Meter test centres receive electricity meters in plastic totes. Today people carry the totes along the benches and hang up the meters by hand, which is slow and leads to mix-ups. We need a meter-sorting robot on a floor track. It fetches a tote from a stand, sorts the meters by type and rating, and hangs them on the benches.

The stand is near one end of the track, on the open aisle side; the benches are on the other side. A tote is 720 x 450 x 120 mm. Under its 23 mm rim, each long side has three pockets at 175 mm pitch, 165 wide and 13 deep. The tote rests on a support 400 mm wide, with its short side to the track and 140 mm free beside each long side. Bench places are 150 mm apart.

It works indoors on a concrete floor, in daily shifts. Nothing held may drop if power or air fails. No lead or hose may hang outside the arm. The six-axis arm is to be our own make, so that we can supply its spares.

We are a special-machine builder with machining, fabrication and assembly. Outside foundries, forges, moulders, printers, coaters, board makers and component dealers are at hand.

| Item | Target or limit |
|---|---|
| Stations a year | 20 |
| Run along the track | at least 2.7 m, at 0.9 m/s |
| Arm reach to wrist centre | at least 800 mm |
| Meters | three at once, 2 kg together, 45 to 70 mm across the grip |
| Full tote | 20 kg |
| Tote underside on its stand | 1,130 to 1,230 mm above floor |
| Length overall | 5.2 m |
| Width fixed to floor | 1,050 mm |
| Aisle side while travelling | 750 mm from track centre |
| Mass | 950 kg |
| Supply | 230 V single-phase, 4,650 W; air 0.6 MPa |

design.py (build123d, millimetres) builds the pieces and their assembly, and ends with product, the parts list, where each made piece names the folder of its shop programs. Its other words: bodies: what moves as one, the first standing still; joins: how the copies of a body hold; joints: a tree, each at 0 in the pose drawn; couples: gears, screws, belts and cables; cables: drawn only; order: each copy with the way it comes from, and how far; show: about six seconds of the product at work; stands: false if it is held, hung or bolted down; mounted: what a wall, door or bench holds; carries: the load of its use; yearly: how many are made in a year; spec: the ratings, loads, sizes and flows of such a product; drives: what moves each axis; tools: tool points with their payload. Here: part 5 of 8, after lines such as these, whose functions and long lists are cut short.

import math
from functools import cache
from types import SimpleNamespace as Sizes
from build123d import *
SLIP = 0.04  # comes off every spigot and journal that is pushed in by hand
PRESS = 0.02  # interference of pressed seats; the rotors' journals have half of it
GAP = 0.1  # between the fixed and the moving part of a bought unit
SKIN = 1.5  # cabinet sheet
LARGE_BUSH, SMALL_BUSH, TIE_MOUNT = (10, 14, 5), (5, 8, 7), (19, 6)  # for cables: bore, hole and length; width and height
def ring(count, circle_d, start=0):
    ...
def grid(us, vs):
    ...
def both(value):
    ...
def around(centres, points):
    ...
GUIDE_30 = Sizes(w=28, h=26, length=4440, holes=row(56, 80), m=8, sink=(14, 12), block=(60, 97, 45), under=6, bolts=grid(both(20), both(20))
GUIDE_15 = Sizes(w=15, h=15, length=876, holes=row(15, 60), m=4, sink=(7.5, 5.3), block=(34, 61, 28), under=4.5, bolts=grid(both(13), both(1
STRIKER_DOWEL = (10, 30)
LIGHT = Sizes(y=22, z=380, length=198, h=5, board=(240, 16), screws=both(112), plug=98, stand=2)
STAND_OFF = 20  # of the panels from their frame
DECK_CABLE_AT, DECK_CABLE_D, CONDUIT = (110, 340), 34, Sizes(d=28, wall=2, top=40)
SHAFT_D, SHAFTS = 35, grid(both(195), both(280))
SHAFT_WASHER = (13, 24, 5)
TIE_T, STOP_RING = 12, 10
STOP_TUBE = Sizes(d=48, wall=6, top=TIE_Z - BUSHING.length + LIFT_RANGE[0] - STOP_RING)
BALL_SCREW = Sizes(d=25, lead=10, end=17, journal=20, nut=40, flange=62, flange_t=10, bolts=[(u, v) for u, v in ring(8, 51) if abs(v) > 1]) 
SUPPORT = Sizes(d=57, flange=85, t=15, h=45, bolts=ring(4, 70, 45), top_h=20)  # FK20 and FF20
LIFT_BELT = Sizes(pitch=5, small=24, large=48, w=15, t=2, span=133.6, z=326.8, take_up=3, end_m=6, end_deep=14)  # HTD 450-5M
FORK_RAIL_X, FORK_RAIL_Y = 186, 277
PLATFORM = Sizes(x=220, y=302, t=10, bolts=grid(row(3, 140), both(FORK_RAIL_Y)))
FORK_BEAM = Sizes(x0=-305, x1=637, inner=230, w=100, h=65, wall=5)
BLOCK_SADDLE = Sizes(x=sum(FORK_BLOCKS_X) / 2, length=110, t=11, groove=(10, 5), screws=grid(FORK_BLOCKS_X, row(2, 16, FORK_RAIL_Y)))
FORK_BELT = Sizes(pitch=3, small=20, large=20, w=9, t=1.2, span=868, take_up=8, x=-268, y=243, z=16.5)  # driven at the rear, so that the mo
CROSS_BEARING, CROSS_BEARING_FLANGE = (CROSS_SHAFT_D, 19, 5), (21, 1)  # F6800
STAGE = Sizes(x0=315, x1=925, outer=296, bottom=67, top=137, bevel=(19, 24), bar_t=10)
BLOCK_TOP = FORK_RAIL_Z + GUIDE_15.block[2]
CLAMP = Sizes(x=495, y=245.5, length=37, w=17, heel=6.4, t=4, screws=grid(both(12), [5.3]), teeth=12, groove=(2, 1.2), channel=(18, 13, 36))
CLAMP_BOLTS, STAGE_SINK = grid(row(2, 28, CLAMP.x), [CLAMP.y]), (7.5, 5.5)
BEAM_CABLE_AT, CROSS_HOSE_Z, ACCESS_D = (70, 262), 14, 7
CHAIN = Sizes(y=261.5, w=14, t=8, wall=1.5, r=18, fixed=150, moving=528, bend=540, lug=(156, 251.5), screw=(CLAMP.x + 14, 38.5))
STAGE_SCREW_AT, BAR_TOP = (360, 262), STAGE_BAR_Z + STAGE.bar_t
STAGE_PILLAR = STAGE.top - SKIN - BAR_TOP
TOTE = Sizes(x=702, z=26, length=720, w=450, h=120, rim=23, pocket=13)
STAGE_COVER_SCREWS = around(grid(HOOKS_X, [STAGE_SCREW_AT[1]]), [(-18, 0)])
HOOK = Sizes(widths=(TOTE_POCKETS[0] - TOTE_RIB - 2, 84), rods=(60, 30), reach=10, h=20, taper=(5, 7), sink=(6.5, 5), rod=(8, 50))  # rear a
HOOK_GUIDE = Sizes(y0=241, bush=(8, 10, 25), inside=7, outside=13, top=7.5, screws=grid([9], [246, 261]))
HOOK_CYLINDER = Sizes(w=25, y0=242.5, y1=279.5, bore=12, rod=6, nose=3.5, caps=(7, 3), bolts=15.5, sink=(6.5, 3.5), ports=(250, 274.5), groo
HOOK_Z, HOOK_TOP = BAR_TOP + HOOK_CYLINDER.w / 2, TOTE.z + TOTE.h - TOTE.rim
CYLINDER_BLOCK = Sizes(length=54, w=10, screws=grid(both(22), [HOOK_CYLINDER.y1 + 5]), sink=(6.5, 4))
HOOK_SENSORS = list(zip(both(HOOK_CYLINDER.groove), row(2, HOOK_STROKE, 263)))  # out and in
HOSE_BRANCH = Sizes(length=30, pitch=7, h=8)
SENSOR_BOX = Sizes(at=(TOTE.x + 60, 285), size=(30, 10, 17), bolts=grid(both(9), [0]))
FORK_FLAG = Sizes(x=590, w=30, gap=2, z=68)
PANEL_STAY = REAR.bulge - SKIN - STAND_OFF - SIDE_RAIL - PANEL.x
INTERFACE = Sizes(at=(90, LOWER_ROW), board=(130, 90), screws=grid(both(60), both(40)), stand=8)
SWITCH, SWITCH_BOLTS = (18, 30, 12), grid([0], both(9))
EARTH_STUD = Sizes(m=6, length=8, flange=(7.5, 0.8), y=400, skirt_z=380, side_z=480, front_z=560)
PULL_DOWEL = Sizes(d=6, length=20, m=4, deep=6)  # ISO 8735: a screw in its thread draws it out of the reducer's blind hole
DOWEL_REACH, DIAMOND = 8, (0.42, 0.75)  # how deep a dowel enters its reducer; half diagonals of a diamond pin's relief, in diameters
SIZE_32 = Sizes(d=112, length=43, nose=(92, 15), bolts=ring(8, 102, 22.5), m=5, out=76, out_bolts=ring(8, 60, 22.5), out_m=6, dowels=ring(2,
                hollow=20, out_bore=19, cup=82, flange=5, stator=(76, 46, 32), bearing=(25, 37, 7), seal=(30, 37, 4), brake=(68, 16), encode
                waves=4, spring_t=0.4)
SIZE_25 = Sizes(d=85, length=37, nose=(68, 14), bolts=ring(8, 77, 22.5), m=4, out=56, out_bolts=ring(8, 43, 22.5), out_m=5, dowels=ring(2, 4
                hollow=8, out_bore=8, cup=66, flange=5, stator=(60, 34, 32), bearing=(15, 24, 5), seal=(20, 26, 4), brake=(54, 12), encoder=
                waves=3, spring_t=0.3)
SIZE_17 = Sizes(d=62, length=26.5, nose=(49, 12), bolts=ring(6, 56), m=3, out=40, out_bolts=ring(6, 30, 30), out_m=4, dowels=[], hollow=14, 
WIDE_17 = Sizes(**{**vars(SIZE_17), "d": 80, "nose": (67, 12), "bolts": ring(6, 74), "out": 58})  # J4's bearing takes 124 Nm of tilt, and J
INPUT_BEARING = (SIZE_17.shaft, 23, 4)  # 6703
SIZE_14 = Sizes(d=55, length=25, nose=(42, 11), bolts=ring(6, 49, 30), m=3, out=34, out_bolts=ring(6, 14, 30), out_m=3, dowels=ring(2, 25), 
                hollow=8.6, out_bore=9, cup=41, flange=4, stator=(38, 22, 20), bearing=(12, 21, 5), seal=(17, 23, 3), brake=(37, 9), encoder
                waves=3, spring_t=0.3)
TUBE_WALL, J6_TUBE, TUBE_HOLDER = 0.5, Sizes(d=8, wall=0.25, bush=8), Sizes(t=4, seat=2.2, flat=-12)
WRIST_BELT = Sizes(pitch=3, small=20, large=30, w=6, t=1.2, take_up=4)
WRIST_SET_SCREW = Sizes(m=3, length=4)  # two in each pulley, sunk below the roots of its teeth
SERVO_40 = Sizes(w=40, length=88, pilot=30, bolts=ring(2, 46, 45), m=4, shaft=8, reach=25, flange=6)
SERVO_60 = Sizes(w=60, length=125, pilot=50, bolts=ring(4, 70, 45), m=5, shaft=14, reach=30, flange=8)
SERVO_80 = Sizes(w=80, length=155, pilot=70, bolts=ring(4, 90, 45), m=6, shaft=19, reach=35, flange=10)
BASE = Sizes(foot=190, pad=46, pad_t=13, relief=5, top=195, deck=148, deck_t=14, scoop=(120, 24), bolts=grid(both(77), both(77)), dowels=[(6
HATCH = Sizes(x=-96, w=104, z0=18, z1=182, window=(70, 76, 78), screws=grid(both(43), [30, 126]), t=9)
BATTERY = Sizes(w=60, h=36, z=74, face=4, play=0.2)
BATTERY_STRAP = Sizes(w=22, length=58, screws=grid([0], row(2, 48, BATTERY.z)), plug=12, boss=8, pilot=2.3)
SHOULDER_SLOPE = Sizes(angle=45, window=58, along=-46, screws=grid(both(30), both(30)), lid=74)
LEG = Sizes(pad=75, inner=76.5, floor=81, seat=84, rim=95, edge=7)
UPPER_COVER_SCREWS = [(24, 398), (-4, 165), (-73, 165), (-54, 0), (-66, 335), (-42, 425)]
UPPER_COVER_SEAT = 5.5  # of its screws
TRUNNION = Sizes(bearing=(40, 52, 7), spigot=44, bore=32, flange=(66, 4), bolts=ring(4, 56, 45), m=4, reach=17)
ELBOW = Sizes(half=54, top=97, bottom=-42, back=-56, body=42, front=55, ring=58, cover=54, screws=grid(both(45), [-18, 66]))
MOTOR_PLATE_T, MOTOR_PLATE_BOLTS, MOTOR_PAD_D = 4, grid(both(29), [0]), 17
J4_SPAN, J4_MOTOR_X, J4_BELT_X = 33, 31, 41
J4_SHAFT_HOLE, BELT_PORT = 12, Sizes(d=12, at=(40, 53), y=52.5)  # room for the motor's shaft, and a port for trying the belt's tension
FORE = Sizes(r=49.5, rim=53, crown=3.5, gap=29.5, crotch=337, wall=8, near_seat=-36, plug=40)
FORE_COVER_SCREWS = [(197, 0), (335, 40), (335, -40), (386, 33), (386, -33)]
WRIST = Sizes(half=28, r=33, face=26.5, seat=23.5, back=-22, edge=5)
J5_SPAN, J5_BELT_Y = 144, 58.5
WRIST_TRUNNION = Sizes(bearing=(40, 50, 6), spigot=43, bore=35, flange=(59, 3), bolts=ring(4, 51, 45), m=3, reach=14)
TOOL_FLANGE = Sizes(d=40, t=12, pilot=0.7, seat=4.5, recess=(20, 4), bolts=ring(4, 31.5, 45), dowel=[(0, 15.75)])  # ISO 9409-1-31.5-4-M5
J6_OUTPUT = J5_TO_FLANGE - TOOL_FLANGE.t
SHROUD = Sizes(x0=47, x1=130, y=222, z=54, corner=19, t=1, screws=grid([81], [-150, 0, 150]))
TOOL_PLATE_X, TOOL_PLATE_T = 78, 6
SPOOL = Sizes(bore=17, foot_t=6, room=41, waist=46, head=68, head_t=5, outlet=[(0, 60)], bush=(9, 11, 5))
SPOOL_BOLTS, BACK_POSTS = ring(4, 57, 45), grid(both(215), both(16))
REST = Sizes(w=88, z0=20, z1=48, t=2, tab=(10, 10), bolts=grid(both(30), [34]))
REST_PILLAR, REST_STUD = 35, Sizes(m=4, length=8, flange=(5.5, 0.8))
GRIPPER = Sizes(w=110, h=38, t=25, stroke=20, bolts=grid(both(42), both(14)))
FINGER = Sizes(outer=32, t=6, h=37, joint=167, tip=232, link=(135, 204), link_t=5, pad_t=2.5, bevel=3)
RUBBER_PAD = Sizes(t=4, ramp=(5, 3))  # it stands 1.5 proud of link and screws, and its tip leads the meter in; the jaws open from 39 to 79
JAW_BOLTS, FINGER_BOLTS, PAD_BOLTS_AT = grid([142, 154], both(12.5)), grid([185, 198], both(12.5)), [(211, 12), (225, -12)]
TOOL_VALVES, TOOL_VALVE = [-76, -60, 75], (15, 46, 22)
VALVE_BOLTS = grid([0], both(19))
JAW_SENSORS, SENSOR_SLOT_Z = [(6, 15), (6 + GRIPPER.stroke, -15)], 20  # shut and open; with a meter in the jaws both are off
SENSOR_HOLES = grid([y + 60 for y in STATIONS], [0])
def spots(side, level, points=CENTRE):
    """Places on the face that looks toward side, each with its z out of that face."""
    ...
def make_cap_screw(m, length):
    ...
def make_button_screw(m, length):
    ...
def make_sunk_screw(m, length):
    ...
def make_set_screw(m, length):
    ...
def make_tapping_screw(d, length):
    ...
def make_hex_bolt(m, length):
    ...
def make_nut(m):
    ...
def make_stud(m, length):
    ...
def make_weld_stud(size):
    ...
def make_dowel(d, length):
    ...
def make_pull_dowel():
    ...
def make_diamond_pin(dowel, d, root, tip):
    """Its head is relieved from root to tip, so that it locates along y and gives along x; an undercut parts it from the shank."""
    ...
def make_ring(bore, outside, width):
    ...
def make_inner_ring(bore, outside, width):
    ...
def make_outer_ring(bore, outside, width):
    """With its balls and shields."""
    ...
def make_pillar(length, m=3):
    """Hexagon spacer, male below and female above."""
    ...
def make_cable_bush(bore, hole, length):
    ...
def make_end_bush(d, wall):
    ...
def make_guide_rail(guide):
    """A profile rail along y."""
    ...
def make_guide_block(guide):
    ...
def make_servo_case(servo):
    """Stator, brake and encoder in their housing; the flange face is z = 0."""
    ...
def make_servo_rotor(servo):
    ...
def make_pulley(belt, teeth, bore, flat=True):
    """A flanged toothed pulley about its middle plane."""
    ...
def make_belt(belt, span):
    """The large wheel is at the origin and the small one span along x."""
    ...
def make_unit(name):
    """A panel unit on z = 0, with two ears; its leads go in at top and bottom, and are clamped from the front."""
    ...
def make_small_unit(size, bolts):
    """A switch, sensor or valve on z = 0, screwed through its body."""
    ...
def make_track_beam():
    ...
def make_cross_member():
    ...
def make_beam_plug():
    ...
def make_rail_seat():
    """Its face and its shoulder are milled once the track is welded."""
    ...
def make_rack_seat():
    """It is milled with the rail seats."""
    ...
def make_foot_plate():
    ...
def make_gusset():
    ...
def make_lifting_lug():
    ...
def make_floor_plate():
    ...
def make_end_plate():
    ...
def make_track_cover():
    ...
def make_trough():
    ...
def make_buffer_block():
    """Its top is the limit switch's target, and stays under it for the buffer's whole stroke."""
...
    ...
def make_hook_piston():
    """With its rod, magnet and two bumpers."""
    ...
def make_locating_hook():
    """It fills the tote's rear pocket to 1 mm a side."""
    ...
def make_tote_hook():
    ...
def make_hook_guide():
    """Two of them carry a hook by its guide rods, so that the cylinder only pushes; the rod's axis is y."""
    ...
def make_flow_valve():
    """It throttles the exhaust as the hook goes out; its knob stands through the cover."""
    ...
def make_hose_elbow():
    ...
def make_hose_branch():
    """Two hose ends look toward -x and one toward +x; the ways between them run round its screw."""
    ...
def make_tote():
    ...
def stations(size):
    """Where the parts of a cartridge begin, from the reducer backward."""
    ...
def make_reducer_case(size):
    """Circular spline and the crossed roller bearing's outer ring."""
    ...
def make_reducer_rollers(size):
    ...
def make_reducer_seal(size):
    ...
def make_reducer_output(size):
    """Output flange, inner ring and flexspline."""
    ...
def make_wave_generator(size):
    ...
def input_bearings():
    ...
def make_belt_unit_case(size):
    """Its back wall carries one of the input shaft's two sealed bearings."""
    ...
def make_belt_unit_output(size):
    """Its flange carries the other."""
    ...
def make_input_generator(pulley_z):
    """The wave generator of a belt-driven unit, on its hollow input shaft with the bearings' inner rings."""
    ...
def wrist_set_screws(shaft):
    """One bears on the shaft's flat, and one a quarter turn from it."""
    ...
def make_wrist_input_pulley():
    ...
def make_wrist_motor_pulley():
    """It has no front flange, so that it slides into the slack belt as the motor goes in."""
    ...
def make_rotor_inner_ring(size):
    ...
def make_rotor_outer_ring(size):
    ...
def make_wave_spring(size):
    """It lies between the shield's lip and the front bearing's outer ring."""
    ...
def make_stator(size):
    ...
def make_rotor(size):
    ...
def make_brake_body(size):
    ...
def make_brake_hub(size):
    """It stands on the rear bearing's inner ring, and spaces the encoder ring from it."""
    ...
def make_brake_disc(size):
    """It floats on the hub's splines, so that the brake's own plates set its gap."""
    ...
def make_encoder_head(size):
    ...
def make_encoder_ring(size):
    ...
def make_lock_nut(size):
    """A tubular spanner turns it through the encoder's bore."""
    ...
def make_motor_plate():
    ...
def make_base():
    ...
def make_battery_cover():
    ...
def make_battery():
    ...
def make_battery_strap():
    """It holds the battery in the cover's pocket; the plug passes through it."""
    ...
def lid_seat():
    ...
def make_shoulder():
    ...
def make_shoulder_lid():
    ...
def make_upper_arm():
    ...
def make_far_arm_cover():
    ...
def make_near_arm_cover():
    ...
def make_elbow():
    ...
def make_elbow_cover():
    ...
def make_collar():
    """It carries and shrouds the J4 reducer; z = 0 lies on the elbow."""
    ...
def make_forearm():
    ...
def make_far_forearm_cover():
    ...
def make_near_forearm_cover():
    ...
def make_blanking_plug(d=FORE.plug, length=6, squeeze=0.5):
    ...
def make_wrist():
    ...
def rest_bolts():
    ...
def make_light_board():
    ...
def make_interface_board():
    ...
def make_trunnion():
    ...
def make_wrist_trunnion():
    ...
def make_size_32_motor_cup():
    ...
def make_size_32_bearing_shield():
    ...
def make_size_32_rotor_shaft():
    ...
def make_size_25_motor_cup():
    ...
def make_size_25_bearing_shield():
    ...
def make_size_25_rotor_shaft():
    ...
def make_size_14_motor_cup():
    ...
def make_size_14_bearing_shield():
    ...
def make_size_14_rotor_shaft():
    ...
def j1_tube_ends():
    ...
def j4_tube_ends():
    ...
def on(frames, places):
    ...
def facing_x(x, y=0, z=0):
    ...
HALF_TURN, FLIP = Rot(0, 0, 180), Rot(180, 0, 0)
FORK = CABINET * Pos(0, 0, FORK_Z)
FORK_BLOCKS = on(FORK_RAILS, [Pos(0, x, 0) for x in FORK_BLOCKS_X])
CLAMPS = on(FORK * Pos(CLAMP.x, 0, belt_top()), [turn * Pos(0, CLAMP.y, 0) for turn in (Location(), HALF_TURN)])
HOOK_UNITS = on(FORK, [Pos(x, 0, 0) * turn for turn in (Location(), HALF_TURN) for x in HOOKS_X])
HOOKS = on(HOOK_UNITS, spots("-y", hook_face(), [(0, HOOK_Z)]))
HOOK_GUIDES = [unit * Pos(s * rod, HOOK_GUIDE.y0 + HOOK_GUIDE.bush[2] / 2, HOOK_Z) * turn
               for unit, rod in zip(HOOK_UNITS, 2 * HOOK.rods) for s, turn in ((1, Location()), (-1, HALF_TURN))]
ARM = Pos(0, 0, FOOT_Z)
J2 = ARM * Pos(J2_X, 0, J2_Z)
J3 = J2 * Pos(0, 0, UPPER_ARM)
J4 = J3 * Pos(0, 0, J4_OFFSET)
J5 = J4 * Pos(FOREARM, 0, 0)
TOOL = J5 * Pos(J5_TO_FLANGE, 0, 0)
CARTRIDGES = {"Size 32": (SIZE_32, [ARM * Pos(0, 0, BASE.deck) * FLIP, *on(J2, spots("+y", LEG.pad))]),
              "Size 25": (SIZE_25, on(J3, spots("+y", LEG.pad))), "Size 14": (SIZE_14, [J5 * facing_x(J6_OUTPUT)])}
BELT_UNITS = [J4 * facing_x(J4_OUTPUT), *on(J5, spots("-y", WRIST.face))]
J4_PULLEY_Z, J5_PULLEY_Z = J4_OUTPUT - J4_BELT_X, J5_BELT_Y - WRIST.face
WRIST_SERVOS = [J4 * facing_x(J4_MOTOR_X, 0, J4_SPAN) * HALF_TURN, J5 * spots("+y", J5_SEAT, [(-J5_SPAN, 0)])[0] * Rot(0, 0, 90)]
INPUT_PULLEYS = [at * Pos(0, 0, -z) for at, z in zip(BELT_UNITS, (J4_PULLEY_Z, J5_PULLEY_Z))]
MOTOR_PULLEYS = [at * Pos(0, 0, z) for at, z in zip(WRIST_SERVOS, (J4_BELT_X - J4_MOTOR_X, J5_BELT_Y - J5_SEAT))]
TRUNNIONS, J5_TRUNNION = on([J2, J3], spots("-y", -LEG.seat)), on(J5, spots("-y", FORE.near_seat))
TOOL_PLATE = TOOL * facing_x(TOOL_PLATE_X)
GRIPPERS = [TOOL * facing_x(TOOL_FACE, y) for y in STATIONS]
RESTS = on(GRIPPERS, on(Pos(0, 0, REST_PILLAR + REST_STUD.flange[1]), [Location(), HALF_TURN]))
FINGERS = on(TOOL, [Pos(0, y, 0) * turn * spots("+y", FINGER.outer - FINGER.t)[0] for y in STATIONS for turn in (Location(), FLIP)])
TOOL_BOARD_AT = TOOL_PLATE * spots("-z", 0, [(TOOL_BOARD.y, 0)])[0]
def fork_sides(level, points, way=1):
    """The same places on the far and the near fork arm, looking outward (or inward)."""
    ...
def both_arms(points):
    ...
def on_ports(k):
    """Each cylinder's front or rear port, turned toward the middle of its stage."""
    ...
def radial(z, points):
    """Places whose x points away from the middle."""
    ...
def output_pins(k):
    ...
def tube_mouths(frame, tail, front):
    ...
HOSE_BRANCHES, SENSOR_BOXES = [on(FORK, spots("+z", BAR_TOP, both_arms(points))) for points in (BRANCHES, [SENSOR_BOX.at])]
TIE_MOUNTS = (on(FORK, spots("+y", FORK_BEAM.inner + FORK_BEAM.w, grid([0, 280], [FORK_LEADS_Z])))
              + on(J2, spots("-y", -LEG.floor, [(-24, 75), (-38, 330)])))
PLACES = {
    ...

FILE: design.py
    "Block saddle": on(FORK, spots("+z", BLOCK_TOP, both_arms([(0, FORK_RAIL_Y)]))),
    "Fork block screw": on(FORK_BLOCKS, spots("+z", GUIDE_15.block[2] + BLOCK_SADDLE.t - BLOCK_SADDLE.groove[1], GUIDE_15.bolts)),
    "Far stage bar": [FORK],
    "Near stage bar": [FORK],
    "Stage screw": on(FORK, spots("+z", BAR_TOP - STAGE_SINK[1], both_arms(BLOCK_SADDLE.screws))),
    "Belt tongue": CLAMPS,
    "Belt clamp": on(CLAMPS, Pos(0, 0, -FORK_BELT.t)),
    "Belt clamp screw": on(CLAMPS, spots("-z", -FORK_BELT.t - CLAMP.t, CLAMP.screws)),
    "Tongue screw": on(FORK, spots("+z", BAR_TOP - STAGE_SINK[1], both_arms(CLAMP_BOLTS))),
    "Hose bush": fork_sides(FORK_BEAM.inner, [(BEAM_CABLE_AT[0], CROSS_HOSE_Z)], -1) + on(FORK, spots("+z", BAR_TOP, both_arms([(CLAMP.x, CLAMP.y)]))),
    "Far hose chain": [FORK],
    "Far chain end": [FORK],
    "Near hose chain": [FORK],
    "Near chain end": [FORK],
    "Chain screw": on(FORK, spots("-z", -PLATFORM.t, both_arms([CHAIN.lug]))),
    "Chain end screw": fork_sides(CLAMP.y - CLAMP.w / 2 + 4, [CHAIN.screw], -1),
    "Far stage cover": [FORK],
    "Near stage cover": [FORK],
    "Stage end": on(FORK * Pos(STAGE.x1 - SKIN / 2, 0, 0), [Location(), HALF_TURN]),
    "Fork flag": [FORK * Pos(FORK_FLAG.x, STAGE.outer, FORK_FLAG.z)],
    "Stage pillar": on(FORK, spots("+z", BAR_TOP, both_arms([STAGE_SCREW_AT]))),
    "Stage pillar screw": on(FORK, spots("+z", STAGE.top, both_arms([STAGE_SCREW_AT]))),
    "Hook cylinder": HOOK_UNITS,
    "Hook cylinder screw": on(HOOK_UNITS, spots("-y", HOOK_CYLINDER.y0 + HOOK_CYLINDER.sink[1], cylinder_bolts()[:2])),
    "Cylinder block": HOOK_UNITS,
    "Cylinder block screw": on(HOOK_UNITS, spots("+z", BAR_TOP + CYLINDER_BLOCK.w - CYLINDER_BLOCK.sink[1], CYLINDER_BLOCK.screws)),
    "Hook sensor": on(HOOK_UNITS, [spots("+y", y, [(x, HOOK_Z)])[0] for x, y in HOOK_SENSORS]),
    "Sensor box": SENSOR_BOXES,
    "Sensor box screw": on(SENSOR_BOXES, spots("+z", 5, SENSOR_BOX.bolts)),
    "Stage cover pillar": on(FORK, spots("+z", BAR_TOP, both_arms(STAGE_COVER_SCREWS))),
    "Stage cover screw": on(FORK, spots("+z", STAGE.top, both_arms(STAGE_COVER_SCREWS))),
    "Flow valve": on_ports(0),
    "Hose elbow": on_ports(1),
    "Hose branch": HOSE_BRANCHES,
    "Hose branch screw": on(HOSE_BRANCHES, Pos(0, 0, HOSE_BRANCH.h)),
    "Hook piston": HOOK_UNITS,
    "Tote hook": HOOKS[1::2],
    "Locating hook": HOOKS[::2],
    "Hook screw": on(HOOKS, Pos(0, 0, HOOK.reach - HOOK.sink[1])),
    "Guide rod": [hook * Pos(u, 0, HOOK.reach - HOOK.rod[1]) for hook, rod in zip(HOOKS, 2 * HOOK.rods) for u in both(rod)],
    "Hook guide": HOOK_GUIDES,
    "Guide bush": on(HOOK_GUIDES, spots("+y", -HOOK_GUIDE.bush[2] / 2)),
    "Guide screw": on(FORK, spots("+z", HOOK_Z + HOOK_GUIDE.top, both_arms(guide_screws()))),
    "Tote": [FORK * Pos(TOTE.x, 0, TOTE.z)],
    "Base": [ARM],
    "Base screw": on(ARM, spots("+z", BASE.pad_t, BASE.bolts)),
    "Base dowel": on(ARM, radial(-10, BASE.dowels[:1])),
    "Base diamond pin": on(ARM, radial(-10, BASE.dowels[1:])),
    "Battery cover": [ARM * Pos(HATCH.x, 0, 0)],
    "Battery": [ARM * Pos(HATCH.x, 0, 0)],

    "Battery strap": [ARM * Pos(HATCH.x, 0, 0)],
    "Battery strap screw": on(ARM, spots("+x", HATCH.x + BATTERY.face + SKIN, BATTERY_STRAP.screws)),
    "Battery cover screw": on(ARM, spots("-x", HATCH.x - HATCH.t + 4, HATCH.screws)),
    "Shoulder": [ARM],
    "Shoulder lid": [ARM * lid_seat()],
    "Shoulder lid screw": on(ARM * lid_seat(), spots("+z", SKIN, SHOULDER_SLOPE.screws)),
    "Upper arm": [J2],
    "Far arm cover": [J2 * Pos(0, LEG.rim, 0)],
    "Near arm cover": [J2 * Pos(0, -LEG.rim, 0)],
    "Arm cover screw": on(J2, spots("+y", LEG.rim + UPPER_COVER_SEAT, UPPER_COVER_SCREWS) + spots("-y", -LEG.rim - UPPER_COVER_SEAT, UPPER_COVER_SCREWS)),
    "Trunnion": TRUNNIONS,
    "Trunnion screw": on(TRUNNIONS, spots("+z", TRUNNION.flange[1], TRUNNION.bolts)),
    "Trunnion bearing outer ring": on(TRUNNIONS, Pos(0, 0, -TRUNNION.reach)),
    "Trunnion bearing inner ring": on(TRUNNIONS, Pos(0, 0, -TRUNNION.reach)),
    "J1 output screw": on(ARM, spots("-z", BASE.deck - BASE.deck_t, SIZE_32.out_bolts)),
    "Size 32 output screw": on(J2, spots("+y", LEG.seat, SIZE_32.out_bolts)),
    "Size 25 output screw": on(J3, spots("+y", LEG.seat, SIZE_25.out_bolts)),
    "Output dowel": output_pins(0),
    "Output diamond pin": output_pins(1),
    "Elbow": [J3],
    "Elbow cover": [J3 * Pos(ELBOW.back, 0, 0)],
    "Elbow cover screw": on(J3, spots("-x", ELBOW.back - 5, ELBOW.screws)),
    "Belt port plug": on(J3, spots("+y", BELT_PORT.y, [BELT_PORT.at])),
    "Collar": [J4 * facing_x(ELBOW.front)],
    "Size 17 reducer case": BELT_UNITS[1:],
    "Size 17 cross rollers": BELT_UNITS[1:],
    "Size 17 lip seal": BELT_UNITS[1:],
    "Size 17 flexspline": BELT_UNITS[1:],
    "J4 reducer case": BELT_UNITS[:1],
    "J4 cross rollers": BELT_UNITS[:1],
    "J4 lip seal": BELT_UNITS[:1],
    "J4 flexspline": BELT_UNITS[:1],
    "J4 input bearing": on(BELT_UNITS[0], [Pos(0, 0, z) for z in input_bearings()]),
    "J5 input bearing": on(BELT_UNITS[1], [Pos(0, 0, z) for z in input_bearings()]),
    "J4 wave generator": BELT_UNITS[:1],
    "J5 wave generator": BELT_UNITS[1:],
    "J4 case screw": on(BELT_UNITS[0], spots("+z", -WIDE_17.nose[1], WIDE_17.bolts)),
    "J5 case screw": on(BELT_UNITS[1], spots("-z", -SIZE_17.length, SIZE_17.bolts)),
    "J4 output screw": on(BELT_UNITS[0], spots("+z", FORE.wall, WIDE_17.out_bolts)),
    "J5 output screw": on(BELT_UNITS[1], spots("+z", WRIST.face - WRIST.seat, SIZE_17.out_bolts)),
    "Wrist input pulley": INPUT_PULLEYS,
    "Input pulley set screw": on(INPUT_PULLEYS, wrist_set_screws(SIZE_17.shaft)),
    "Wrist motor pulley": MOTOR_PULLEYS,
    "Motor pulley set screw": on(MOTOR_PULLEYS, wrist_set_screws(SERVO_40.shaft)),
    "J4 belt": [J4 * facing_x(J4_BELT_X) * Rot(0, 0, 90)],
    "J5 belt": on(J5, spots("+y", J5_BELT_Y)),
    "Wrist servo": WRIST_SERVOS,
    "J4 servo rotor": WRIST_SERVOS[:1],
    "J5 servo rotor": WRIST_SERVOS[1:],
    "Motor plate": WRIST_SERVOS,
    "Wrist servo screw": on(WRIST_SERVOS, spots("-z", -SERVO_40.flange, SERVO_40.bolts)),
    "Motor plate screw": on(WRIST_SERVOS[0], spots("-z", 0, MOTOR_PLATE_BOLTS)) + on(WRIST_SERVOS[1], spots("+z", MOTOR_PLATE_T, MOTOR_PLATE_BOLTS)),
    "Forearm": [J4],
    "Far forearm cover": [J4 * Pos(0, FORE.rim, 0)],
    "Near forearm cover": [J4 * Pos(0, -FORE.rim, 0)],
    "Forearm cover screw": on(J4, spots("+y", FORE.rim + 6.5, FORE_COVER_SCREWS) + spots("-y", -FORE.rim - 6.5, FORE_COVER_SCREWS)),
    "Blanking plug": [J4 * facing_x(FORE.crotch)],
    "Wrist trunnion": J5_TRUNNION,
    "Wrist trunnion screw": on(J5_TRUNNION, spots("+z", WRIST_TRUNNION.flange[1], WRIST_TRUNNION.bolts)),
    "Wrist bearing outer ring": on(J5_TRUNNION, Pos(0, 0, -WRIST_TRUNNION.reach)),
    "Wrist bearing inner ring": on(J5_TRUNNION, Pos(0, 0, -WRIST_TRUNNION.reach)),
    "Wrist": [J5],
    "J1 cable tube": CARTRIDGES["Size 32"][1][:1],
    "J1 tube bush": tube_mouths(CARTRIDGES["Size 32"][1][0], *j1_tube_ends()),
    "J2 shaft cap": [CARTRIDGES["Size 32"][1][1] * Pos(0, 0, stations(SIZE_32).nose)],
    "J3 shaft cap": on(CARTRIDGES["Size 25"][1], Pos(0, 0, stations(SIZE_25).nose)),
    "J4 cable tube": BELT_UNITS[:1],
    "J4 tube bush": tube_mouths(BELT_UNITS[0], *j4_tube_ends()),
    "J6 cable tube": CARTRIDGES["Size 14"][1],
    "J6 tube holder": CARTRIDGES["Size 14"][1],
    "J6 tube bearing": on(CARTRIDGES["Size 14"][1], Pos(0, 0, -J6_TUBE.bush)),
    "Tie mount": TIE_MOUNTS,
    "Tool flange": [J5 * facing_x(J6_OUTPUT)],
    "Size 14 output screw": on(J5 * facing_x(J6_OUTPUT), spots("+z", TOOL_FLANGE.seat, SIZE_14.out_bolts)),
    "Flange dowel": on(J5 * facing_x(J6_OUTPUT), radial(-DOWEL_REACH, SIZE_14.dowels)),
    "Tool spool": [TOOL * facing_x(0)],
    "Spool bush": on(TOOL * facing_x(0), spots("+x", SPOOL.waist / 2, SPOOL.outlet)),
    "Tool dowel": on(TOOL * facing_x(0), spots("+z", -6, TOOL_FLANGE.dowel)),
    "Tool screw": on(TOOL * facing_x(0), spots("+z", 6, TOOL_FLANGE.bolts)),
    "Rotary joint": [TOOL * facing_x(0)],
    "Rotary joint stem": [TOOL * facing_x(0)],
    "Spool set screw": on(TOOL * facing_x(0), spots("-x", -(SPOOL.room - SLIP) / 2 - 12, [(0, TOOL_PLATE_X - SPOOL.head_t / 2)])),
    "Tool plate": [TOOL_PLATE],
    "Small cable bush": on(TOOL_PLATE, spots("-z", 0, SENSOR_HOLES)),
    "Spool screw": on(TOOL_PLATE, spots("-z", -5, SPOOL_BOLTS)),
    "Shroud half": [TOOL, TOOL * FLIP],
    "Shroud screw": on([TOOL, TOOL * FLIP], spots("+z", SHROUD.z, SHROUD.screws)),
    "Tool back": [TOOL * facing_x(SHROUD.x0)],
    "Back pillar": on(TOOL_PLATE, spots("-z", 0, BACK_POSTS)),
    "Tool back screw": on(TOOL * facing_x(SHROUD.x0), spots("-z", 0, BACK_POSTS)),
    "Meter rest": RESTS,
    "Rest stud": on(RESTS, spots("-z", 0, REST.bolts)),
    "Rest pillar": on(RESTS, spots("-z", -REST_STUD.flange[1], REST.bolts)),
    "Rest screw": on(TOOL_PLATE, spots("-z", 0, rest_bolts())),
    "Tool valve": on(TOOL_PLATE, spots("-z", 0, grid(TOOL_VALVES, [0]))),
    "Tool valve screw": on(TOOL_PLATE, spots("-z", -5, around(grid(TOOL_VALVES, [0]), VALVE_BOLTS))),
    "Tool board": [TOOL_BOARD_AT * Pos(0, 0, INTERFACE.stand)],
    "Jaw sensor": on(GRIPPERS, [facing_x(u, v, SENSOR_SLOT_Z) for u, v in JAW_SENSORS]),
    "Gripper body": GRIPPERS,
    "Gripper screw": on(GRIPPERS, spots("+z", 5, GRIPPER.bolts)),
    "Gripper jaw": on(GRIPPERS, [Location(), HALF_TURN]),
    "Finger link": on(FINGERS, Pos(0, 0, -FINGER.link_t)),
    "Finger": FINGERS,
    "Finger screw": on(FINGERS, spots("+z", FINGER.t - 3, FINGER_BOLTS)),
    "Jaw screw": on(FINGERS, spots("+z", FINGER.t - 3, JAW_BOLTS)),
    "Pad plate": on(FINGERS, Pos(0, 0, -FINGER.pad_t)),
    "Finger pad": on(FINGERS, Pos(0, 0, -FINGER.pad_t - RUBBER_PAD.t)),
    "Pad screw": on(FINGERS, spots("-z", -FINGER.pad_t, PAD_BOLTS_AT)),
}
for label, (size, frames) in CARTRIDGES.items():
    at = stations(size)
    for part in ("reducer case", "cross rollers", "lip seal", "flexspline", "wave generator", "motor cup", "bearing shield", "rotor shaft",
                 "stator", "rotor", "wave spring", "brake", "brake hub", "brake disc", "encoder", "encoder ring", "lock nut"):
        PLACES[f"{label} {part}"] = frames
    for part in ("bearing inner ring", "bearing outer ring"):
        PLACES[f"{label} {part}"] = on(frames, [Pos(0, 0, at.front_bearing), Pos(0, 0, at.bearing - size.bearing[2])])
    PLACES[f"{label} input seal"] = on(frames, Pos(0, 0, at.back))
    PLACES[f"{label} case screw"] = on(frames, spots("+z", -size.nose[1], size.bolts))
    PLACES[f"{label} brake screw"] = on(frames, spots("-z", at.end - (TUBE_HOLDER.t if size is SIZE_14 else 0), ring(3, size.tail_circle)))


# A standard part that serves in several places is one piece
USES = {
    "Anchor nut": ["Anchor nut", "Anchor lock nut"],
    "Foot nut": ["Lower foot nut", "Upper foot nut"],
    "Large cable bush": ["Large cable bush", "Hose bush"],
    "Switch screw": ["Switch screw", "Sensor box screw"],
    "Track gearbox screw": ["Track gearbox screw", "Track servo screw", "Ball nut screw"],
    "Frame screw": ["Frame screw", "Gearbox plate screw"],
    "Cover screw": ["Shell screw", "Hood screw", "Skirt screw", "Pedestal cover screw", "Shoulder lid screw"],
    "Connector screw": ["Connector screw", "Saddle screw", "Guard screw"],
    "End panel screw": ["End panel screw", "Tool back screw", "Board screw"],
    "Panel screw": ["Panel screw", "Carrier bracket screw"],
    "Unit screw": ["Drive panel screw", "Switch panel screw", "Arm drive screw", "Pump screw", "Stage cover screw"],
    "Lift stop ring": ["Lift stop ring", "Lower stop ring"],
    "Pulley set screw": ["Pulley set screw", "Lift set screw"],
    "Wrist set screw": ["Input pulley set screw", "Motor pulley set screw"],
    "Stage screw": ["Stage screw", "Tongue screw"],
    "Chain screw": ["Chain screw", "Chain end screw"],
    "Arm cover screw": ["Arm cover screw", "Elbow cover screw", "Battery cover screw"],
    "Motor plate screw": ["Motor plate screw", "Wrist servo screw", "Trunnion screw"],
    "Rail screw": ["Rail screw", "Block screw"],
    "Fork stop screw": ["Fork stop screw", "Fork block screw"],
    "Belt clamp screw": ["Belt clamp screw", "Hook screw"],
    "Fan screw": ["Fan screw", "Arm panel screw"],
    "J4 case screw": ["J4 case screw", "Size 14 case screw"],
    "Tie mount": ["Tie mount", "Panel tie mount"],
    "Gripper screw": ["Gripper screw", "Tool valve screw"],
    "Finger screw": ["Finger screw", "Jaw screw", "Wrist trunnion screw"],
}


def places(name):
    return [place for use in USES.get(name, [name]) for place in PLACES[use]]


def copies(name, piece):
    return [place * piece for place in places(name)]


if __name__ == "__main__":
    assembly = Compound(children=[
        *copies("Track beam", make_track_beam()),  # Track beam
        *copies("Cross member", make_cross_member()),  # Cross member
        *copies("Beam plug", make_beam_plug()),  # Beam plug
        *copies("Rail seat", make_rail_seat()),  # Rail seat
        *copies("Rack seat", make_rack_seat()),  # Rack seat
        *copies("Foot plate", make_foot_plate()),  # Foot plate
        *copies("Gusset", make_gusset()),  # Gusset
        *copies("Lifting lug", make_lifting_lug()),  # Lifting lug
        *copies("Buffer block", make_buffer_block()),  # Buffer block
        *copies("Trough", make_trough()),  # Trough
        *copies("Floor plate", make_floor_plate()),  # Floor plate
        *copies("Floor anchor", make_stud(16, 65)),  # Floor anchor
        *copies("Anchor nut", make_nut(16)),  # Anchor nut
        *copies("Foot stud", make_stud(12, 105)),  # Foot stud
        *copies("Foot nut", make_nut(12)),  # Foot nut
        *copies("Levelling bolt", make_hex_bolt(16, 80)),  # Levelling bolt
        *copies("End plate", make_end_plate()),  # End plate
        *copies("End plate screw", make_cap_screw(12, 25)),  # End plate screw
        *copies("Track cover", make_track_cover()),  # Track cover
        *copies("Track cover screw", make_button_screw(5, 8)),  # Track cover screw
        *copies("Track rail", make_guide_rail(GUIDE_30)),  # Track rail
        *copies("Rail screw", make_cap_screw(8, 30)),  # Rail screw
        *copies("Rack", make_rack()),  # Rack
        *copies("Rack screw", make_cap_screw(6, 30)),  # Rack screw
        *copies("Buffer", make_buffer()),  # Buffer
        *copies("Buffer nut", make_buffer_nut()),  # Buffer nut
        *copies("Inlet box", make_inlet_box()),  # Inlet box
        *copies("Cable carrier", make_cable_carrier()),  # Cable carrier
        *copies("Carrier end", make_carrier_end()),  # Carrier end
        *copies("Inlet screw", make_cap_screw(5, 10)),  # Inlet screw
        *copies("Trough screw", make_cap_screw(6, 12)),  # Trough screw
        *copies("Track block", make_guide_block(GUIDE_30)),  # Track block
        *copies("Carriage plate", make_carriage_plate()),  # Carriage plate
        *copies("Pinion guard", make_pinion_guard()),  # Pinion guard
        *copies("Large cable bush", make_cable_bush(*LARGE_BUSH)),  # Large cable bush
        *copies("Striker", make_striker()),  # Striker
        *copies("Striker screw", make_cap_screw(8, 65)),  # Striker screw
        *copies("Striker dowel", make_dowel(*STRIKER_DOWEL)),  # Striker dowel
        *copies("Limit switch", make_small_unit(SWITCH, SWITCH_BOLTS)),  # Limit switch
        *copies("Tote sensor", make_small_unit(SWITCH, SWITCH_BOLTS)),  # Tote sensor
        *copies("Switch screw", make_cap_screw(3, 10)),  # Switch screw
        *copies("Gearbox plate", make_gearbox_plate()),  # Gearbox plate
        *copies("Track gearbox", make_track_gearbox()),  # Track gearbox
        *copies("Track gearbox output", make_track_gearbox_output()),  # Track gearbox output
        *copies("Track gearbox input", make_track_gearbox_input()),  # Track gearbox input
        *copies("Track gearbox screw", make_cap_screw(6, 20)),  # Track gearbox screw
        *copies("Pinion", make_pinion()),  # Pinion
        *copies("Pinion washer", make_ring(8.4, 30, 3)),  # Pinion washer
        *copies("Pinion screw", make_cap_screw(8, 20)),  # Pinion screw
        *copies("Track servo", make_servo_case(SERVO_80)),  # Track servo
        *copies("Track servo rotor", make_servo_rotor(SERVO_80)),  # Track servo rotor
        *copies("Grease pump", make_unit("Grease pump")),  # Grease pump
        *copies("Carrier bracket", make_carrier_bracket()),  # Carrier bracket
        *copies("Carrier screw", make_cap_screw(6, 10)),  # Carrier screw
        *copies("Post pad", make_post_pad()),  # Post pad
        *copies("Frame screw", make_cap_screw(8, 25)),  # Frame screw
        *copies("Front post", make_front_post()),  # Front post
        *copies("Frame plate", make_frame_plate()),  # Frame plate
        *copies("Front shell", make_front_shell()),  # Front shell
        *copies("Sill lip", make_sill_lip()),  # Sill lip
        *copies("Cover screw", make_button_screw(4, 8)),  # Cover screw
        *copies("Hood", make_hood()),  # Hood
        *copies("Hood apron", make_hood_apron()),  # Hood apron
        *copies("Hood bumper", make_hood_bumper()),  # Hood bumper
        *copies("Light lens", make_light_lens()),  # Light lens
        *copies("Light board", make_light_board()),  # Light board
        *copies("Light board spacer", make_ring(3.2, 6, LIGHT.stand)),  # Light board spacer
        *copies("Light board screw", make_button_screw(3, 8)),  # Light board screw
        *copies("Light board nut", make_nut(3)),  # Light board nut
        *copies("Pedestal wall", make_pedestal_wall()),  # Pedestal wall
        *copies("Pedestal hatch wall", make_pedestal_hatch_wall()),  # Pedestal hatch wall
        *copies("Pedestal floor", make_pedestal_floor()),  # Pedestal floor
        *copies("Pedestal top", make_pedestal_top()),  # Pedestal top
        *copies("Pedestal screw", make_cap_screw(12, 25)),  # Pedestal screw
        *copies("Pedestal cover", make_pedestal_cover()),  # Pedestal cover
        *copies("Adapter", make_adapter()),  # Adapter
        *copies("Adapter screw", make_cap_screw(10, 50)),  # Adapter screw
        *copies("Arm connector", make_arm_connector()),  # Arm connector
        *copies("Connector screw", make_cap_screw(4, 12)),  # Connector screw
        *copies("Rear post", make_rear_post()),  # Rear post
        *copies("Side rail", make_side_rail()),  # Side rail
        *copies("Skirt", make_skirt()),  # Skirt
        *copies("Near side panel", make_near_side_panel()),  # Near side panel
        *copies("Far side panel", make_far_side_panel()),  # Far side panel
        *copies("Inner end panel", make_inner_end_panel()),  # Inner end panel
        *copies("Edge guard", make_edge_guard()),  # Edge guard
        *copies("Outer end panel", make_outer_end_panel()),  # Outer end panel
        *copies("Panel magnet", make_panel_magnet()),  # Panel magnet
        *copies("Panel pillar", make_pillar(STAND_OFF)),  # Panel pillar
        *copies("End panel screw", make_button_screw(3, 6)),  # End panel screw
        *copies("Top sheet", make_top_sheet()),  # Top sheet
        *copies("Top rim", make_top_rim()),  # Top rim
        *copies("Top screw", make_button_screw(4, 12)),  # Top screw
        *copies("Shaft wiper", make_grommet(SHAFT_D + 0.1, SHAFT_D + 10)),  # Shaft wiper
        *copies("Cable grommet", make_grommet(CONDUIT.d + 1, DECK_CABLE_D)),  # Cable grommet
        *copies("Fan", make_fan()),  # Fan
        *copies("Fan screw", make_button_screw(4, 12)),  # Fan screw
        *copies("Stop button", make_stop_button()),  # Stop button
        *copies("Stop nut", make_stop_nut()),  # Stop nut
        *copies("Drive panel", make_drive_panel()),  # Drive panel
        *copies("Switch panel", make_switch_panel()),  # Switch panel
        *copies("Panel screw", make_cap_screw(6, 16)),  # Panel screw
        *copies("Panel stay", make_pillar(PANEL_STAY, 5)),  # Panel stay
        *copies("Panel stay screw", make_cap_screw(5, 35)),  # Panel stay screw
        *copies("Earth bar", make_earth_bar()),  # Earth bar
        *copies("Earth washer", make_toothed_washer()),  # Earth washer
        *copies("Earth screw", make_cap_screw(5, 20)),  # Earth screw
        *copies("Earth stud", make_weld_stud(EARTH_STUD)),  # Earth stud
        *copies("Earth stud nut", make_nut(EARTH_STUD.m)),  # Earth stud nut
        *copies("Arm panel", make_arm_panel()),  # Arm panel
        *copies("Arm drive", make_unit("Arm drive")),  # Arm drive
        *copies("Servo drive", make_unit("Servo drive")),  # Servo drive
        *copies("Braking resistor", make_unit("Braking resistor")),  # Braking resistor
        *copies("Power supply", make_unit("Power supply")),  # Power supply
        *copies("PLC", make_unit("PLC")),  # PLC
        *copies("Terminal strip", make_unit("Terminal strip")),  # Terminal strip
        *copies("Breaker", make_unit("Breaker")),  # Breaker
        *copies("Supply breaker", make_unit("Supply breaker")),  # Supply breaker
        *copies("Arm breaker", make_unit("Arm breaker")),  # Arm breaker
        *copies("Drive breaker", make_unit("Drive breaker")),  # Drive breaker
        *copies("Contactor", make_unit("Contactor")),  # Contactor
        *copies("Safety relay", make_unit("Safety relay")),  # Safety relay
        *copies("Valve block", make_unit("Valve block")),  # Valve block
        *copies("Unit screw", make_cap_screw(4, 8)),  # Unit screw
        *copies("Interface board", make_interface_board()),  # Interface board
        *copies("Board pillar", make_pillar(INTERFACE.stand)),  # Board pillar
        *copies("Deck", make_deck()),  # Deck
        *copies("Deck screw", make_cap_screw(8, 22)),  # Deck screw
        *copies("Cable saddle", make_cable_saddle()),  # Cable saddle
        *copies("Ball bushing", make_ball_bushing()),  # Ball bushing
        *copies("Bushing screw", make_cap_screw(8, 16)),  # Bushing screw
        *copies("Lift plate", make_lift_plate()),  # Lift plate
        *copies("Lift spacer", make_lift_spacer()),  # Lift spacer
        *copies("Lift plate screw", make_cap_screw(8, 80)),  # Lift plate screw
        *copies("Thrust bearing", make_support_housing(SUPPORT.h)),  # Thrust bearing
        *copies("Thrust bearing inner ring", make_ring(BALL_SCREW.journal, 29, SUPPORT.h)),  # Thrust bearing inner ring
        *copies("Lift lock nut", make_lift_lock_nut()),  # Lift lock nut
        *copies("Top bearing", make_support_housing(SUPPORT.top_h)),  # Top bearing
        *copies("Top bearing inner ring", make_ring(BALL_SCREW.journal, 29, 14)),  # Top bearing inner ring
        *copies("Support screw", make_cap_screw(6, 25)),  # Support screw
        *copies("Lift brake", make_lift_brake()),  # Lift brake
        *copies("Lift brake disc", make_lift_brake_disc()),  # Lift brake disc
        *copies("Top bearing screw", make_cap_screw(6, 55)),  # Top bearing screw
        *copies("Ball screw", make_ball_screw()),  # Ball screw
        *copies("Ball nut", make_ball_nut()),  # Ball nut
        *copies("Lift servo", make_servo_case(SERVO_80)),  # Lift servo
        *copies("Lift servo rotor", make_lift_servo_rotor()),  # Lift servo rotor
        *copies("Lift servo screw", make_cap_screw(6, 30)),  # Lift servo screw
        *copies("Lift servo nut", make_nut(6)),  # Lift servo nut
        *copies("Lift motor pulley", make_lift_motor_pulley()),  # Lift motor pulley
        *copies("Lift key", make_lift_key()),  # Lift key
        *copies("Lift screw pulley", make_pulley(LIFT_BELT, LIFT_BELT.large, BALL_SCREW.end)),  # Lift screw pulley
        *copies("Lift pulley washer", make_ring(6.6, 28, 3)),  # Lift pulley washer
        *copies("Lift pulley screw", make_cap_screw(6, 12)),  # Lift pulley screw
        *copies("Lift belt", make_belt(LIFT_BELT, LIFT_BELT.span)),  # Lift belt
        *copies("Tie plate", make_tie_plate()),  # Tie plate
        *copies("Lift conduit", make_lift_conduit()),  # Lift conduit
        *copies("Conduit bush", make_end_bush(CONDUIT.d, CONDUIT.wall)),  # Conduit bush
        *copies("Lift shaft", make_lift_shaft()),  # Lift shaft
        *copies("Lift column", make_lift_column()),  # Lift column
        *copies("Lift stop ring", make_ring(SHAFT_D - 0.4, STOP_TUBE.d, STOP_RING)),  # Lift stop ring
        *copies("Lift stop tube", make_lift_stop_tube()),  # Lift stop tube
        *copies("Lift shaft washer", make_ring(*SHAFT_WASHER)),  # Lift shaft washer
        *copies("Lift shaft screw", make_cap_screw(12, 30)),  # Lift shaft screw
        *copies("Platform", make_platform()),  # Platform
        *copies("Far fork beam", make_far_fork_beam()),  # Far fork beam
        *copies("Near fork beam", make_near_fork_beam()),  # Near fork beam
        *copies("Rail bar", make_rail_bar()),  # Rail bar
        *copies("Rail bar screw", make_cap_screw(6, 16)),  # Rail bar screw
        *copies("Fork beam screw", make_cap_screw(6, 25)),  # Fork beam screw
        *copies("Beam cap", make_beam_cap()),  # Beam cap
        *copies("Fork rail", make_guide_rail(GUIDE_15)),  # Fork rail
        *copies("Fork rail screw", make_cap_screw(4, 20)),  # Fork rail screw
        *copies("Fork stop", make_fork_stop()),  # Fork stop
        *copies("Fork stop screw", make_cap_screw(4, 10)),  # Fork stop screw
        *copies("Fork buffer", make_fork_buffer()),  # Fork buffer
        *copies("Fork buffer screw", make_sunk_screw(4, 12)),  # Fork buffer screw
        *copies("Cross shaft", make_cross_shaft()),  # Cross shaft
        *copies("Shaft bearing outer ring", make_flanged_outer_ring()),  # Shaft bearing outer ring
        *copies("Shaft bearing inner ring", make_inner_ring(*CROSS_BEARING)),  # Shaft bearing inner ring
        *copies("Fork pulley", make_fork_pulley()),  # Fork pulley
        *copies("Pulley set screw", make_set_screw(4, 5)),  # Pulley set screw
        *copies("Idler stud", make_idler_stud()),  # Idler stud
        *copies("Idler wheel", make_pulley(FORK_BELT, FORK_BELT.small, 10 + GAP, flat=False)),  # Idler wheel
        *copies("Idler screw", make_button_screw(5, 16)),  # Idler screw
        *copies("Fork belt", make_belt(FORK_BELT, FORK_BELT.span)),  # Fork belt
        *copies("Fork gearbox", make_fork_gearbox()),  # Fork gearbox
        *copies("Fork gearbox output", make_fork_gearbox_output()),  # Fork gearbox output
        *copies("Fork gearbox input", make_fork_gearbox_input()),  # Fork gearbox input
        *copies("Fork gearbox screw", make_cap_screw(5, 14)),  # Fork gearbox screw
        *copies("Fork servo", make_servo_case(SERVO_60)),  # Fork servo
        *copies("Fork servo rotor", make_servo_rotor(SERVO_60)),  # Fork servo rotor
        *copies("Fork servo screw", make_cap_screw(5, 16)),  # Fork servo screw
        *copies("Fork block", make_guide_block(GUIDE_15)),  # Fork block
        *copies("Block saddle", make_block_saddle()),  # Block saddle
        *copies("Far stage bar", make_far_stage_bar()),  # Far stage bar
        *copies("Near stage bar", make_near_stage_bar()),  # Near stage bar
        *copies("Stage screw", make_cap_screw(4, 12)),  # Stage screw
        *copies("Belt tongue", make_belt_tongue()),  # Belt tongue
        *copies("Belt clamp", make_belt_clamp()),  # Belt clamp
        *copies("Belt clamp screw", make_cap_screw(3, 10)),  # Belt clamp screw
        *copies("Far hose chain", make_hose_chain(1)),  # Far hose chain
        *copies("Far chain end", make_chain_end(1)),  # Far chain end
        *copies("Near hose chain", make_hose_chain(-1)),  # Near hose chain
        *copies("Near chain end", make_chain_end(-1)),  # Near chain end
        *copies("Chain screw", make_cap_screw(3, 20)),  # Chain screw
        *copies("Far stage cover", make_far_stage_cover()),  # Far stage cover
        *copies("Near stage cover", make_near_stage_cover()),  # Near stage cover
        *copies("Stage end", make_stage_end()),  # Stage end
        *copies("Fork flag", make_fork_flag()),  # Fork flag
        *copies("Stage pillar", make_pillar(STAGE_PILLAR)),  # Stage pillar
        *copies("Stage pillar screw", make_cap_screw(3, 8)),  # Stage pillar screw
        *copies("Hook cylinder", make_hook_cylinder()),  # Hook cylinder
        *copies("Hook cylinder screw", make_cap_screw(3, 40)),  # Hook cylinder screw

        *copies("Cylinder block", make_cylinder_block()),  # Cylinder block
        *copies("Cylinder block screw", make_cap_screw(3, 12)),  # Cylinder block screw
        *copies("Hook sensor", make_slot_sensor()),  # Hook sensor
        *copies("Sensor box", make_small_unit(SENSOR_BOX.size, SENSOR_BOX.bolts)),  # Sensor box
        *copies("Stage cover pillar", make_pillar(STAGE_PILLAR, 4)),  # Stage cover pillar
        *copies("Flow valve", make_flow_valve()),  # Flow valve
        *copies("Hose elbow", make_hose_elbow()),  # Hose elbow
        *copies("Hose branch", make_hose_branch()),  # Hose branch
        *copies("Hose branch screw", make_cap_screw(3, 16)),  # Hose branch screw
        *copies("Hook piston", make_hook_piston()),  # Hook piston
        *copies("Tote hook", make_tote_hook()),  # Tote hook
        *copies("Locating hook", make_locating_hook()),  # Locating hook
        *copies("Guide rod", make_dowel(*HOOK.rod)),  # Guide rod
        *copies("Hook guide", make_hook_guide()),  # Hook guide
        *copies("Guide bush", make_ring(HOOK_GUIDE.bush[0] + 2 * SLIP, *HOOK_GUIDE.bush[1:])),  # Guide bush
        *copies("Guide screw", make_cap_screw(3, 25)),  # Guide screw
        *copies("Tote", make_tote()),  # Tote
        *copies("Base", make_base()),  # Base
        *copies("Base screw", make_cap_screw(10, 30)),  # Base screw
        *copies("Base dowel", make_dowel(6, 16)),  # Base dowel
        *copies("Base diamond pin", make_diamond_pin(make_dowel(6 + PRESS / 2, 16), 6, 10, 16)),  # Base diamond pin
        *copies("Battery cover", make_battery_cover()),  # Battery cover
        *copies("Battery", make_battery()),  # Battery
        *copies("Battery strap", make_battery_strap()),  # Battery strap
        *copies("Battery strap screw", make_tapping_screw(2.9, 9.5)),  # Battery strap screw
        *copies("Shoulder", make_shoulder()),  # Shoulder
        *copies("Shoulder lid", make_shoulder_lid()),  # Shoulder lid
        *copies("Upper arm", make_upper_arm()),  # Upper arm
        *copies("Far arm cover", make_far_arm_cover()),  # Far arm cover
        *copies("Near arm cover", make_near_arm_cover()),  # Near arm cover
        *copies("Arm cover screw", make_cap_screw(4, 12)),  # Arm cover screw
        *copies("Trunnion", make_trunnion()),  # Trunnion
        *copies("Trunnion bearing outer ring", make_outer_ring(*TRUNNION.bearing)),  # Trunnion bearing outer ring
        *copies("Trunnion bearing inner ring", make_inner_ring(*TRUNNION.bearing)),  # Trunnion bearing inner ring
        *copies("J1 output screw", make_cap_screw(6, 25)),  # J1 output screw
        *copies("Size 32 output screw", make_cap_screw(6, 20)),  # Size 32 output screw
        *copies("Size 25 output screw", make_cap_screw(5, 20)),  # Size 25 output screw
        *copies("Output dowel", make_pull_dowel()),  # Output dowel
        *copies("Output diamond pin", make_diamond_pin(make_pull_dowel(), PULL_DOWEL.d, DOWEL_REACH, 0)),  # Output diamond pin
        *copies("Elbow", make_elbow()),  # Elbow
        *copies("Elbow cover", make_elbow_cover()),  # Elbow cover
        *copies("Belt port plug", make_blanking_plug(BELT_PORT.d, 4, 0.3)),  # Belt port plug
        *copies("Collar", make_collar()),  # Collar
        *copies("Size 17 reducer case", make_belt_unit_case(SIZE_17)),  # Size 17 reducer case
        *copies("Size 17 cross rollers", make_reducer_rollers(SIZE_17)),  # Size 17 cross rollers
        *copies("Size 17 lip seal", make_reducer_seal(SIZE_17)),  # Size 17 lip seal
        *copies("Size 17 flexspline", make_belt_unit_output(SIZE_17)),  # Size 17 flexspline
        *copies("J4 reducer case", make_belt_unit_case(WIDE_17)),  # J4 reducer case
        *copies("J4 cross rollers", make_reducer_rollers(WIDE_17)),  # J4 cross rollers
        *copies("J4 lip seal", make_reducer_seal(WIDE_17)),  # J4 lip seal
        *copies("J4 flexspline", make_belt_unit_output(WIDE_17)),  # J4 flexspline
        *copies("J4 input bearing", make_outer_ring(*INPUT_BEARING)),  # J4 input bearing
        *copies("J5 input bearing", make_outer_ring(*INPUT_BEARING)),  # J5 input bearing
        *copies("J4 wave generator", make_input_generator(J4_PULLEY_Z)),  # J4 wave generator
        *copies("J5 wave generator", make_input_generator(J5_PULLEY_Z)),  # J5 wave generator
        *copies("J4 case screw", make_cap_screw(3, 25)),  # J4 case screw
        *copies("J5 case screw", make_cap_screw(3, 20)),  # J5 case screw
        *copies("J4 output screw", make_cap_screw(4, 16)),  # J4 output screw
        *copies("J5 output screw", make_button_screw(4, 10)),  # J5 output screw
        *copies("Wrist input pulley", make_wrist_input_pulley()),  # Wrist input pulley
        *copies("Wrist motor pulley", make_wrist_motor_pulley()),  # Wrist motor pulley
        *copies("Wrist set screw", make_set_screw(WRIST_SET_SCREW.m, WRIST_SET_SCREW.length)),  # Wrist set screw
        *copies("J4 belt", make_belt(WRIST_BELT, J4_SPAN)),  # J4 belt
        *copies("J5 belt", make_belt(WRIST_BELT, -J5_SPAN)),  # J5 belt
        *copies("Wrist servo", make_servo_case(SERVO_40)),  # Wrist servo
        *copies("J4 servo rotor", make_servo_rotor(SERVO_40)),  # J4 servo rotor
        *copies("J5 servo rotor", make_servo_rotor(SERVO_40)),  # J5 servo rotor
        *copies("Motor plate", make_motor_plate()),  # Motor plate
        *copies("Motor plate screw", make_cap_screw(4, 10)),  # Motor plate screw
        *copies("Forearm", make_forearm()),  # Forearm
        *copies("Far forearm cover", make_far_forearm_cover()),  # Far forearm cover
        *copies("Near forearm cover", make_near_forearm_cover()),  # Near forearm cover
        *copies("Forearm cover screw", make_cap_screw(3, 12)),  # Forearm cover screw
        *copies("Blanking plug", make_blanking_plug()),  # Blanking plug
        *copies("Wrist trunnion", make_wrist_trunnion()),  # Wrist trunnion
        *copies("Wrist bearing outer ring", make_outer_ring(*WRIST_TRUNNION.bearing)),  # Wrist bearing outer ring
        *copies("Wrist bearing inner ring", make_inner_ring(*WRIST_TRUNNION.bearing)),  # Wrist bearing inner ring
        *copies("Wrist", make_wrist()),  # Wrist
        *copies("Size 32 reducer case", make_reducer_case(SIZE_32)),  # Size 32 reducer case
        *copies("Size 32 cross rollers", make_reducer_rollers(SIZE_32)),  # Size 32 cross rollers
        *copies("Size 32 lip seal", make_reducer_seal(SIZE_32)),  # Size 32 lip seal
        *copies("Size 32 flexspline", make_reducer_output(SIZE_32)),  # Size 32 flexspline
        *copies("Size 32 wave generator", make_wave_generator(SIZE_32)),  # Size 32 wave generator
        *copies("Size 32 motor cup", make_size_32_motor_cup()),  # Size 32 motor cup
        *copies("Size 32 bearing shield", make_size_32_bearing_shield()),  # Size 32 bearing shield
        *copies("Size 32 input seal", make_ring(*SIZE_32.seal)),  # Size 32 input seal
        *copies("Size 32 rotor shaft", make_size_32_rotor_shaft()),  # Size 32 rotor shaft
        *copies("Size 32 stator", make_stator(SIZE_32)),  # Size 32 stator
        *copies("Size 32 rotor", make_rotor(SIZE_32)),  # Size 32 rotor
        *copies("Size 32 bearing outer ring", make_rotor_outer_ring(SIZE_32)),  # Size 32 bearing outer ring
        *copies("Size 32 bearing inner ring", make_rotor_inner_ring(SIZE_32)),  # Size 32 bearing inner ring
        *copies("Size 32 wave spring", make_wave_spring(SIZE_32)),  # Size 32 wave spring
        *copies("Size 32 brake", make_brake_body(SIZE_32)),  # Size 32 brake
        *copies("Size 32 brake hub", make_brake_hub(SIZE_32)),  # Size 32 brake hub
        *copies("Size 32 brake disc", make_brake_disc(SIZE_32)),  # Size 32 brake disc
        *copies("Size 32 encoder", make_encoder_head(SIZE_32)),  # Size 32 encoder
        *copies("Size 32 encoder ring", make_encoder_ring(SIZE_32)),  # Size 32 encoder ring
        *copies("Size 32 lock nut", make_lock_nut(SIZE_32)),  # Size 32 lock nut
        *copies("Size 32 case screw", make_cap_screw(5, 45)),  # Size 32 case screw
        *copies("Size 32 brake screw", make_cap_screw(3, 30)),  # Size 32 brake screw
        *copies("Size 25 reducer case", make_reducer_case(SIZE_25)),  # Size 25 reducer case
        *copies("Size 25 cross rollers", make_reducer_rollers(SIZE_25)),  # Size 25 cross rollers
        *copies("Size 25 lip seal", make_reducer_seal(SIZE_25)),  # Size 25 lip seal
        *copies("Size 25 flexspline", make_reducer_output(SIZE_25)),  # Size 25 flexspline
        *copies("Size 25 wave generator", make_wave_generator(SIZE_25)),  # Size 25 wave generator
        *copies("Size 25 motor cup", make_size_25_motor_cup()),  # Size 25 motor cup
        *copies("Size 25 bearing shield", make_size_25_bearing_shield()),  # Size 25 bearing shield
        *copies("Size 25 input seal", make_ring(*SIZE_25.seal)),  # Size 25 input seal
        *copies("Size 25 rotor shaft", make_size_25_rotor_shaft()),  # Size 25 rotor shaft
        *copies("Size 25 stator", make_stator(SIZE_25)),  # Size 25 stator
        *copies("Size 25 rotor", make_rotor(SIZE_25)),  # Size 25 rotor
        *copies("Size 25 bearing outer ring", make_rotor_outer_ring(SIZE_25)),  # Size 25 bearing outer ring
        *copies("Size 25 bearing inner ring", make_rotor_inner_ring(SIZE_25)),  # Size 25 bearing inner ring
        *copies("Size 25 wave spring", make_wave_spring(SIZE_25)),  # Size 25 wave spring
        *copies("Size 25 brake", make_brake_body(SIZE_25)),  # Size 25 brake
        *copies("Size 25 brake hub", make_brake_hub(SIZE_25)),  # Size 25 brake hub
        *copies("Size 25 brake disc", make_brake_disc(SIZE_25)),  # Size 25 brake disc
        *copies("Size 25 encoder", make_encoder_head(SIZE_25)),  # Size 25 encoder
        *copies("Size 25 encoder ring", make_encoder_ring(SIZE_25)),  # Size 25 encoder ring
        *copies("Size 25 lock nut", make_lock_nut(SIZE_25)),  # Size 25 lock nut
        *copies("Size 25 case screw", make_cap_screw(4, 35)),  # Size 25 case screw
        *copies("Size 25 brake screw", make_cap_screw(3, 25)),  # Size 25 brake screw
        *copies("Size 14 reducer case", make_reducer_case(SIZE_14)),  # Size 14 reducer case
        *copies("Size 14 cross rollers", make_reducer_rollers(SIZE_14)),  # Size 14 cross rollers
        *copies("Size 14 lip seal", make_reducer_seal(SIZE_14)),  # Size 14 lip seal
        *copies("Size 14 flexspline", make_reducer_output(SIZE_14)),  # Size 14 flexspline
        *copies("Size 14 wave generator", make_wave_generator(SIZE_14)),  # Size 14 wave generator
        *copies("Size 14 motor cup", make_size_14_motor_cup()),  # Size 14 motor cup
        *copies("Size 14 bearing shield", make_size_14_bearing_shield()),  # Size 14 bearing shield
        *copies("Size 14 input seal", make_ring(*SIZE_14.seal)),  # Size 14 input seal
        *copies("Size 14 rotor shaft", make_size_14_rotor_shaft()),  # Size 14 rotor shaft
        *copies("Size 14 stator", make_stator(SIZE_14)),  # Size 14 stator
        *copies("Size 14 rotor", make_rotor(SIZE_14)),  # Size 14 rotor
        *copies("Size 14 bearing outer ring", make_rotor_outer_ring(SIZE_14)),  # Size 14 bearing outer ring
        *copies("Size 14 bearing inner ring", make_rotor_inner_ring(SIZE_14)),  # Size 14 bearing inner ring
        *copies("Size 14 wave spring", make_wave_spring(SIZE_14)),  # Size 14 wave spring
        *copies("Size 14 brake", make_brake_body(SIZE_14)),  # Size 14 brake
        *copies("Size 14 brake hub", make_brake_hub(SIZE_14)),  # Size 14 brake hub
        *copies("Size 14 brake disc", make_brake_disc(SIZE_14)),  # Size 14 brake disc
        *copies("Size 14 encoder", make_encoder_head(SIZE_14)),  # Size 14 encoder
